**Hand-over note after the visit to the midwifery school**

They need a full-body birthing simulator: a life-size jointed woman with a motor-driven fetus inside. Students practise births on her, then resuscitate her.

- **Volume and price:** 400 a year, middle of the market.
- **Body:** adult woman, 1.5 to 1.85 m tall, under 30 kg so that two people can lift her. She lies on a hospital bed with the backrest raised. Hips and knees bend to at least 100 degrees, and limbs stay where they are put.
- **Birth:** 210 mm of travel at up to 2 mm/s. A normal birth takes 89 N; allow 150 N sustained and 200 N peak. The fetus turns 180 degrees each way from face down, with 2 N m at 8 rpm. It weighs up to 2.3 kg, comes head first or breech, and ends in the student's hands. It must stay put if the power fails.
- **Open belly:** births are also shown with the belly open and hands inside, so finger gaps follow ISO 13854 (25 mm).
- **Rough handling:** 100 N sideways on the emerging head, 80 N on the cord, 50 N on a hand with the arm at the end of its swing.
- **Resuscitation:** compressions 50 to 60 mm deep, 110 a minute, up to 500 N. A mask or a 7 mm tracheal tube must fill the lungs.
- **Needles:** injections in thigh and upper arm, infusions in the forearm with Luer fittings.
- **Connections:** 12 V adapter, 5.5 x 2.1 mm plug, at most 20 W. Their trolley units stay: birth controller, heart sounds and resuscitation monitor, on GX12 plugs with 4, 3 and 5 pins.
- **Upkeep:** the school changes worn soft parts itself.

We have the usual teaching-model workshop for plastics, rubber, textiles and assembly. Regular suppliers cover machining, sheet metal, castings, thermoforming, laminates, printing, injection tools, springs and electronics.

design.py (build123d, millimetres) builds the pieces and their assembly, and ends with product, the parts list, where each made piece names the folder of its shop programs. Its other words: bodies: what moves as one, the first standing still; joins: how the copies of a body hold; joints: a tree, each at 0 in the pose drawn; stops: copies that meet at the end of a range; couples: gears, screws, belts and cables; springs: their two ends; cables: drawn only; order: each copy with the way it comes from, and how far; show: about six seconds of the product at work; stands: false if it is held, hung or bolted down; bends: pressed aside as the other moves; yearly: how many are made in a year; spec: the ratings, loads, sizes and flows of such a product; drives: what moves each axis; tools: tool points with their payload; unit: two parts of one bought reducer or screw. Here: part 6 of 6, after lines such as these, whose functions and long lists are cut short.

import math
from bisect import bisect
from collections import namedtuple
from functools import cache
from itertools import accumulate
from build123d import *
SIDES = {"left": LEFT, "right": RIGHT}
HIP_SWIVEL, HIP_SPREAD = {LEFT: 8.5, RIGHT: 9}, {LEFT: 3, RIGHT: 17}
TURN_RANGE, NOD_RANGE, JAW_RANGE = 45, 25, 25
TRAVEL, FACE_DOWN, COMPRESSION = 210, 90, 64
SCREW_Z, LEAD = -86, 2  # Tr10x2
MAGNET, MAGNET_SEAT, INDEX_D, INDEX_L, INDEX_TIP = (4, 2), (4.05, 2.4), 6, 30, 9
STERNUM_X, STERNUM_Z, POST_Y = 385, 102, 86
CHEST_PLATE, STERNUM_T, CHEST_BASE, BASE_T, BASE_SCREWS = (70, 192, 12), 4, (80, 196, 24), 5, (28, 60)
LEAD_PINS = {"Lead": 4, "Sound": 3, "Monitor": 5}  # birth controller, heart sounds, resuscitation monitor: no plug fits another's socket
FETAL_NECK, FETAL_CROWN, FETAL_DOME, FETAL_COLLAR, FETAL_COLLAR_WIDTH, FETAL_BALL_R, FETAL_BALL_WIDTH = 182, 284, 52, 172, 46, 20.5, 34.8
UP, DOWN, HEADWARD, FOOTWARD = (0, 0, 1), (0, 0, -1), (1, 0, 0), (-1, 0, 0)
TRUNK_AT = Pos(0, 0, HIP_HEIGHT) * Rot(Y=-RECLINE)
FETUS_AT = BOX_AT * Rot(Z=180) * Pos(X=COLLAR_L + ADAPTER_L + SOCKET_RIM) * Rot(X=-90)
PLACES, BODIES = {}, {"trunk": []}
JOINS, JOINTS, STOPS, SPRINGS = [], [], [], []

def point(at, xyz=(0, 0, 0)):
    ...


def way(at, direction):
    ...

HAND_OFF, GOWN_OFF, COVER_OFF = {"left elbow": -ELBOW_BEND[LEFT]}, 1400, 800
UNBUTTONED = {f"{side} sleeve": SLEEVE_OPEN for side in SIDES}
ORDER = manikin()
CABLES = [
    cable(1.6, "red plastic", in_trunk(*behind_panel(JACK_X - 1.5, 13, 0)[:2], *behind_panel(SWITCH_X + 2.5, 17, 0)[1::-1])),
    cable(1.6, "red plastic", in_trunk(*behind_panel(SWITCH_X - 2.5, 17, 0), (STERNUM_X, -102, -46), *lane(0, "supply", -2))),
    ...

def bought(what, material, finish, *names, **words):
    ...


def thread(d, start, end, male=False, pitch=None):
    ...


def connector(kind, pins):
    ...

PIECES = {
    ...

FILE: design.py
    **bought("barrel plug 5.5 x 2.1 of the mains adapter 12 V 3 A with a latching stop button in its lead", "PVC", "black plastic", "Power plug", grams=6),
    **{name: entry for kind, pins in LEAD_PINS.items() for name, entry in connector(kind, pins).items()},
    **bought("GX12 panel nut", "brass C360", "chrome", "Lead socket nut", threads=thread(12, 0, 3, pitch=1)),
    **bought("loudspeaker 50 mm, 8 ohm 0.5 W", "ABS", "black plastic", "Speaker", grams=28),
    **bought("self-adhesive lung bag for resuscitation manikins", "PVC", "white plastic", "Lung", grams=15),
    **bought("3.5 mm panel socket, thread M6 x 0.5", "brass C360", "chrome", "Speaker socket", threads=thread(6, 0, -9, True, 0.5)),
    **bought("3.5 mm plug", "brass C360", "chrome", "Speaker plug"),
    **bought("three-way Luer stopcock", "PC", "#f0b81e plastic", "Stopcock"),
    **bought("P-clip 4 mm for M3", "PA6", "white plastic", "P-clip"),
    **bought("Hall switch in a threaded barrel M6 x 30, 5 V", "brass C360", "chrome", "Index sensor", grams=5, threads=thread(INDEX_D, 0, -INDEX_L, True)),
    **bought("self-adhesive cable clip 6 mm", "PA6", "white plastic", "Cable clip"),
}
BIRTH_PUSH, DESCENT_FORCE = 89, 150
BIRTH_POSITION = {f"{side} {axis}": angle for side, s in SIDES.items()
                  for axis, angle in (("hip", 55), ("spread", 32 - HIP_SPREAD[s]), ("knee", 85), ("ankle", 15), ("swing", 10), ("lift", 40), ("wrist", 20))}

product = {
    "name": "Full-body birthing simulator",
    "yearly": 400,
    "pieces": PIECES,
    "bodies": BODIES,
    "joins": JOINS,
    "joints": JOINTS,
    "stops": STOPS,
    "springs": SPRINGS,
    # +12V: mains adapter, 12 V 3 A, by the black lead with its stop button, the barrel socket and the rocker switch, which cuts both drives, to the drive board's self-resetting 2 A fuse.
    # +5V: regulator on the drive board, 0.1 A, for the microcontroller, both encoders, the index sensor and the controller's port.
    # Descent motor (0.70 A limit, for 200 N at the spindle after the friction of screw and slides) and its encoder: bridge U3 and counter inputs, six cores from the header "descent".
    # Rotation motor (0.64 A limit, 2.3 N m) and its encoder: bridge U4 and counter inputs, six cores of a coiled lead from the header "rotation".
    # Index sensor: input "index", by the seventh core. When power returns, also by release of the stop button, both drives stand still until the birth controller gives a new command. Then the carriage goes home and the spindle turns to its magnet, which is rotation 0.
    # Limit switches: inputs "home" and "end", two cores each. Screw and gearing hold without a brake.
    # Each header is of its own kind: supply VH 2; speaker XH 2, sound 3, controller 4, monitor 5, descent 6, rotation 7; home PH 2, end PH 3.
    # Heart sounds: second white lead, amplifier U5, header "speaker", the socket in the deck, the loudspeaker.
    # Sensor board: 5 V 50 mA from the resuscitation monitor by the third white lead; it reads chest depth and airway pressure.
    "cables": CABLES,
    "couples": [{"follows": "screw", "drive": "descent", "ratio": 360 / LEAD, "between": ["Lead screw-1", "Lead nut-1"], "unit": True}],
    "bends": [["Switch lever-1", "Slide-2"], ["Switch lever-2", "Slide-1"]],
    "drives": [{"joint": "descent", "by": ["Descent motor-1", "Descent motor shaft-1"], "rated": DESCENT_FORCE, "peak": 200, "speed": 2},
               {"joint": "rotation", "by": ["Rotation motor-1", "Rotation motor shaft-1"], "rated": 2, "peak": 2.3, "speed": 48}],
    "tools": [{"on": "Adapter-1", "at": point(FETUS_AT, (FETAL_CROWN / 2, 0, 0)), "payload_kg": 2.3}],
    "order": ORDER,
    "show": [{"move": {**HAND_OFF, **UNBUTTONED, "neck nod": 8}, "seconds": 0.7},
             {"move": {"gown": 700}, "seconds": 0.7},
             {"move": {"belly cover": 400}, "seconds": 0.5},
             {"move": {**BIRTH_POSITION, "right elbow": 50, "left twist": -40, "neck turn": -25}, "seconds": 1.2},
             {"move": {"descent": 45, "rotation": FACE_DOWN}, "seconds": 0.9},
             {"move": {"descent": 160}, "seconds": 1},
             {"move": {"descent": 190, "fetal neck": 20}, "seconds": 0.5},  # the head is born by extension
             {"move": {"descent": TRAVEL, "rotation": 2 * FACE_DOWN, "fetal neck": 0}, "seconds": 0.8},  # the shoulders turn along the outlet
             {"move": {"compression": COMPRESSION, "jaw": JAW_RANGE}, "seconds": 0.3},
             {"move": {"compression": 0, "jaw": 0}, "seconds": 0.3}],
    "stands": False,  # the raised backrest of a bed holds her
    "spec": {"grams": 23000, "volts": 12, "watts": 20,  # the mass is an estimate
             "work": [{"drive": "descent", "by": "motor", "out": "descent", "travel": TRAVEL, "newtons": BIRTH_PUSH, "rated": DESCENT_FORCE}],
             "loads": [{"on": "Adapter-1", "newtons": BIRTH_PUSH, "way": way(TRUNK_AT, HEADWARD)},
                       {"on": "Chest plate-1", "newtons": 500, "way": way(TRUNK_AT, DOWN), "at": point(TRUNK_AT, (STERNUM_X, 0, STERNUM_Z + STERNUM_T))}]},
}
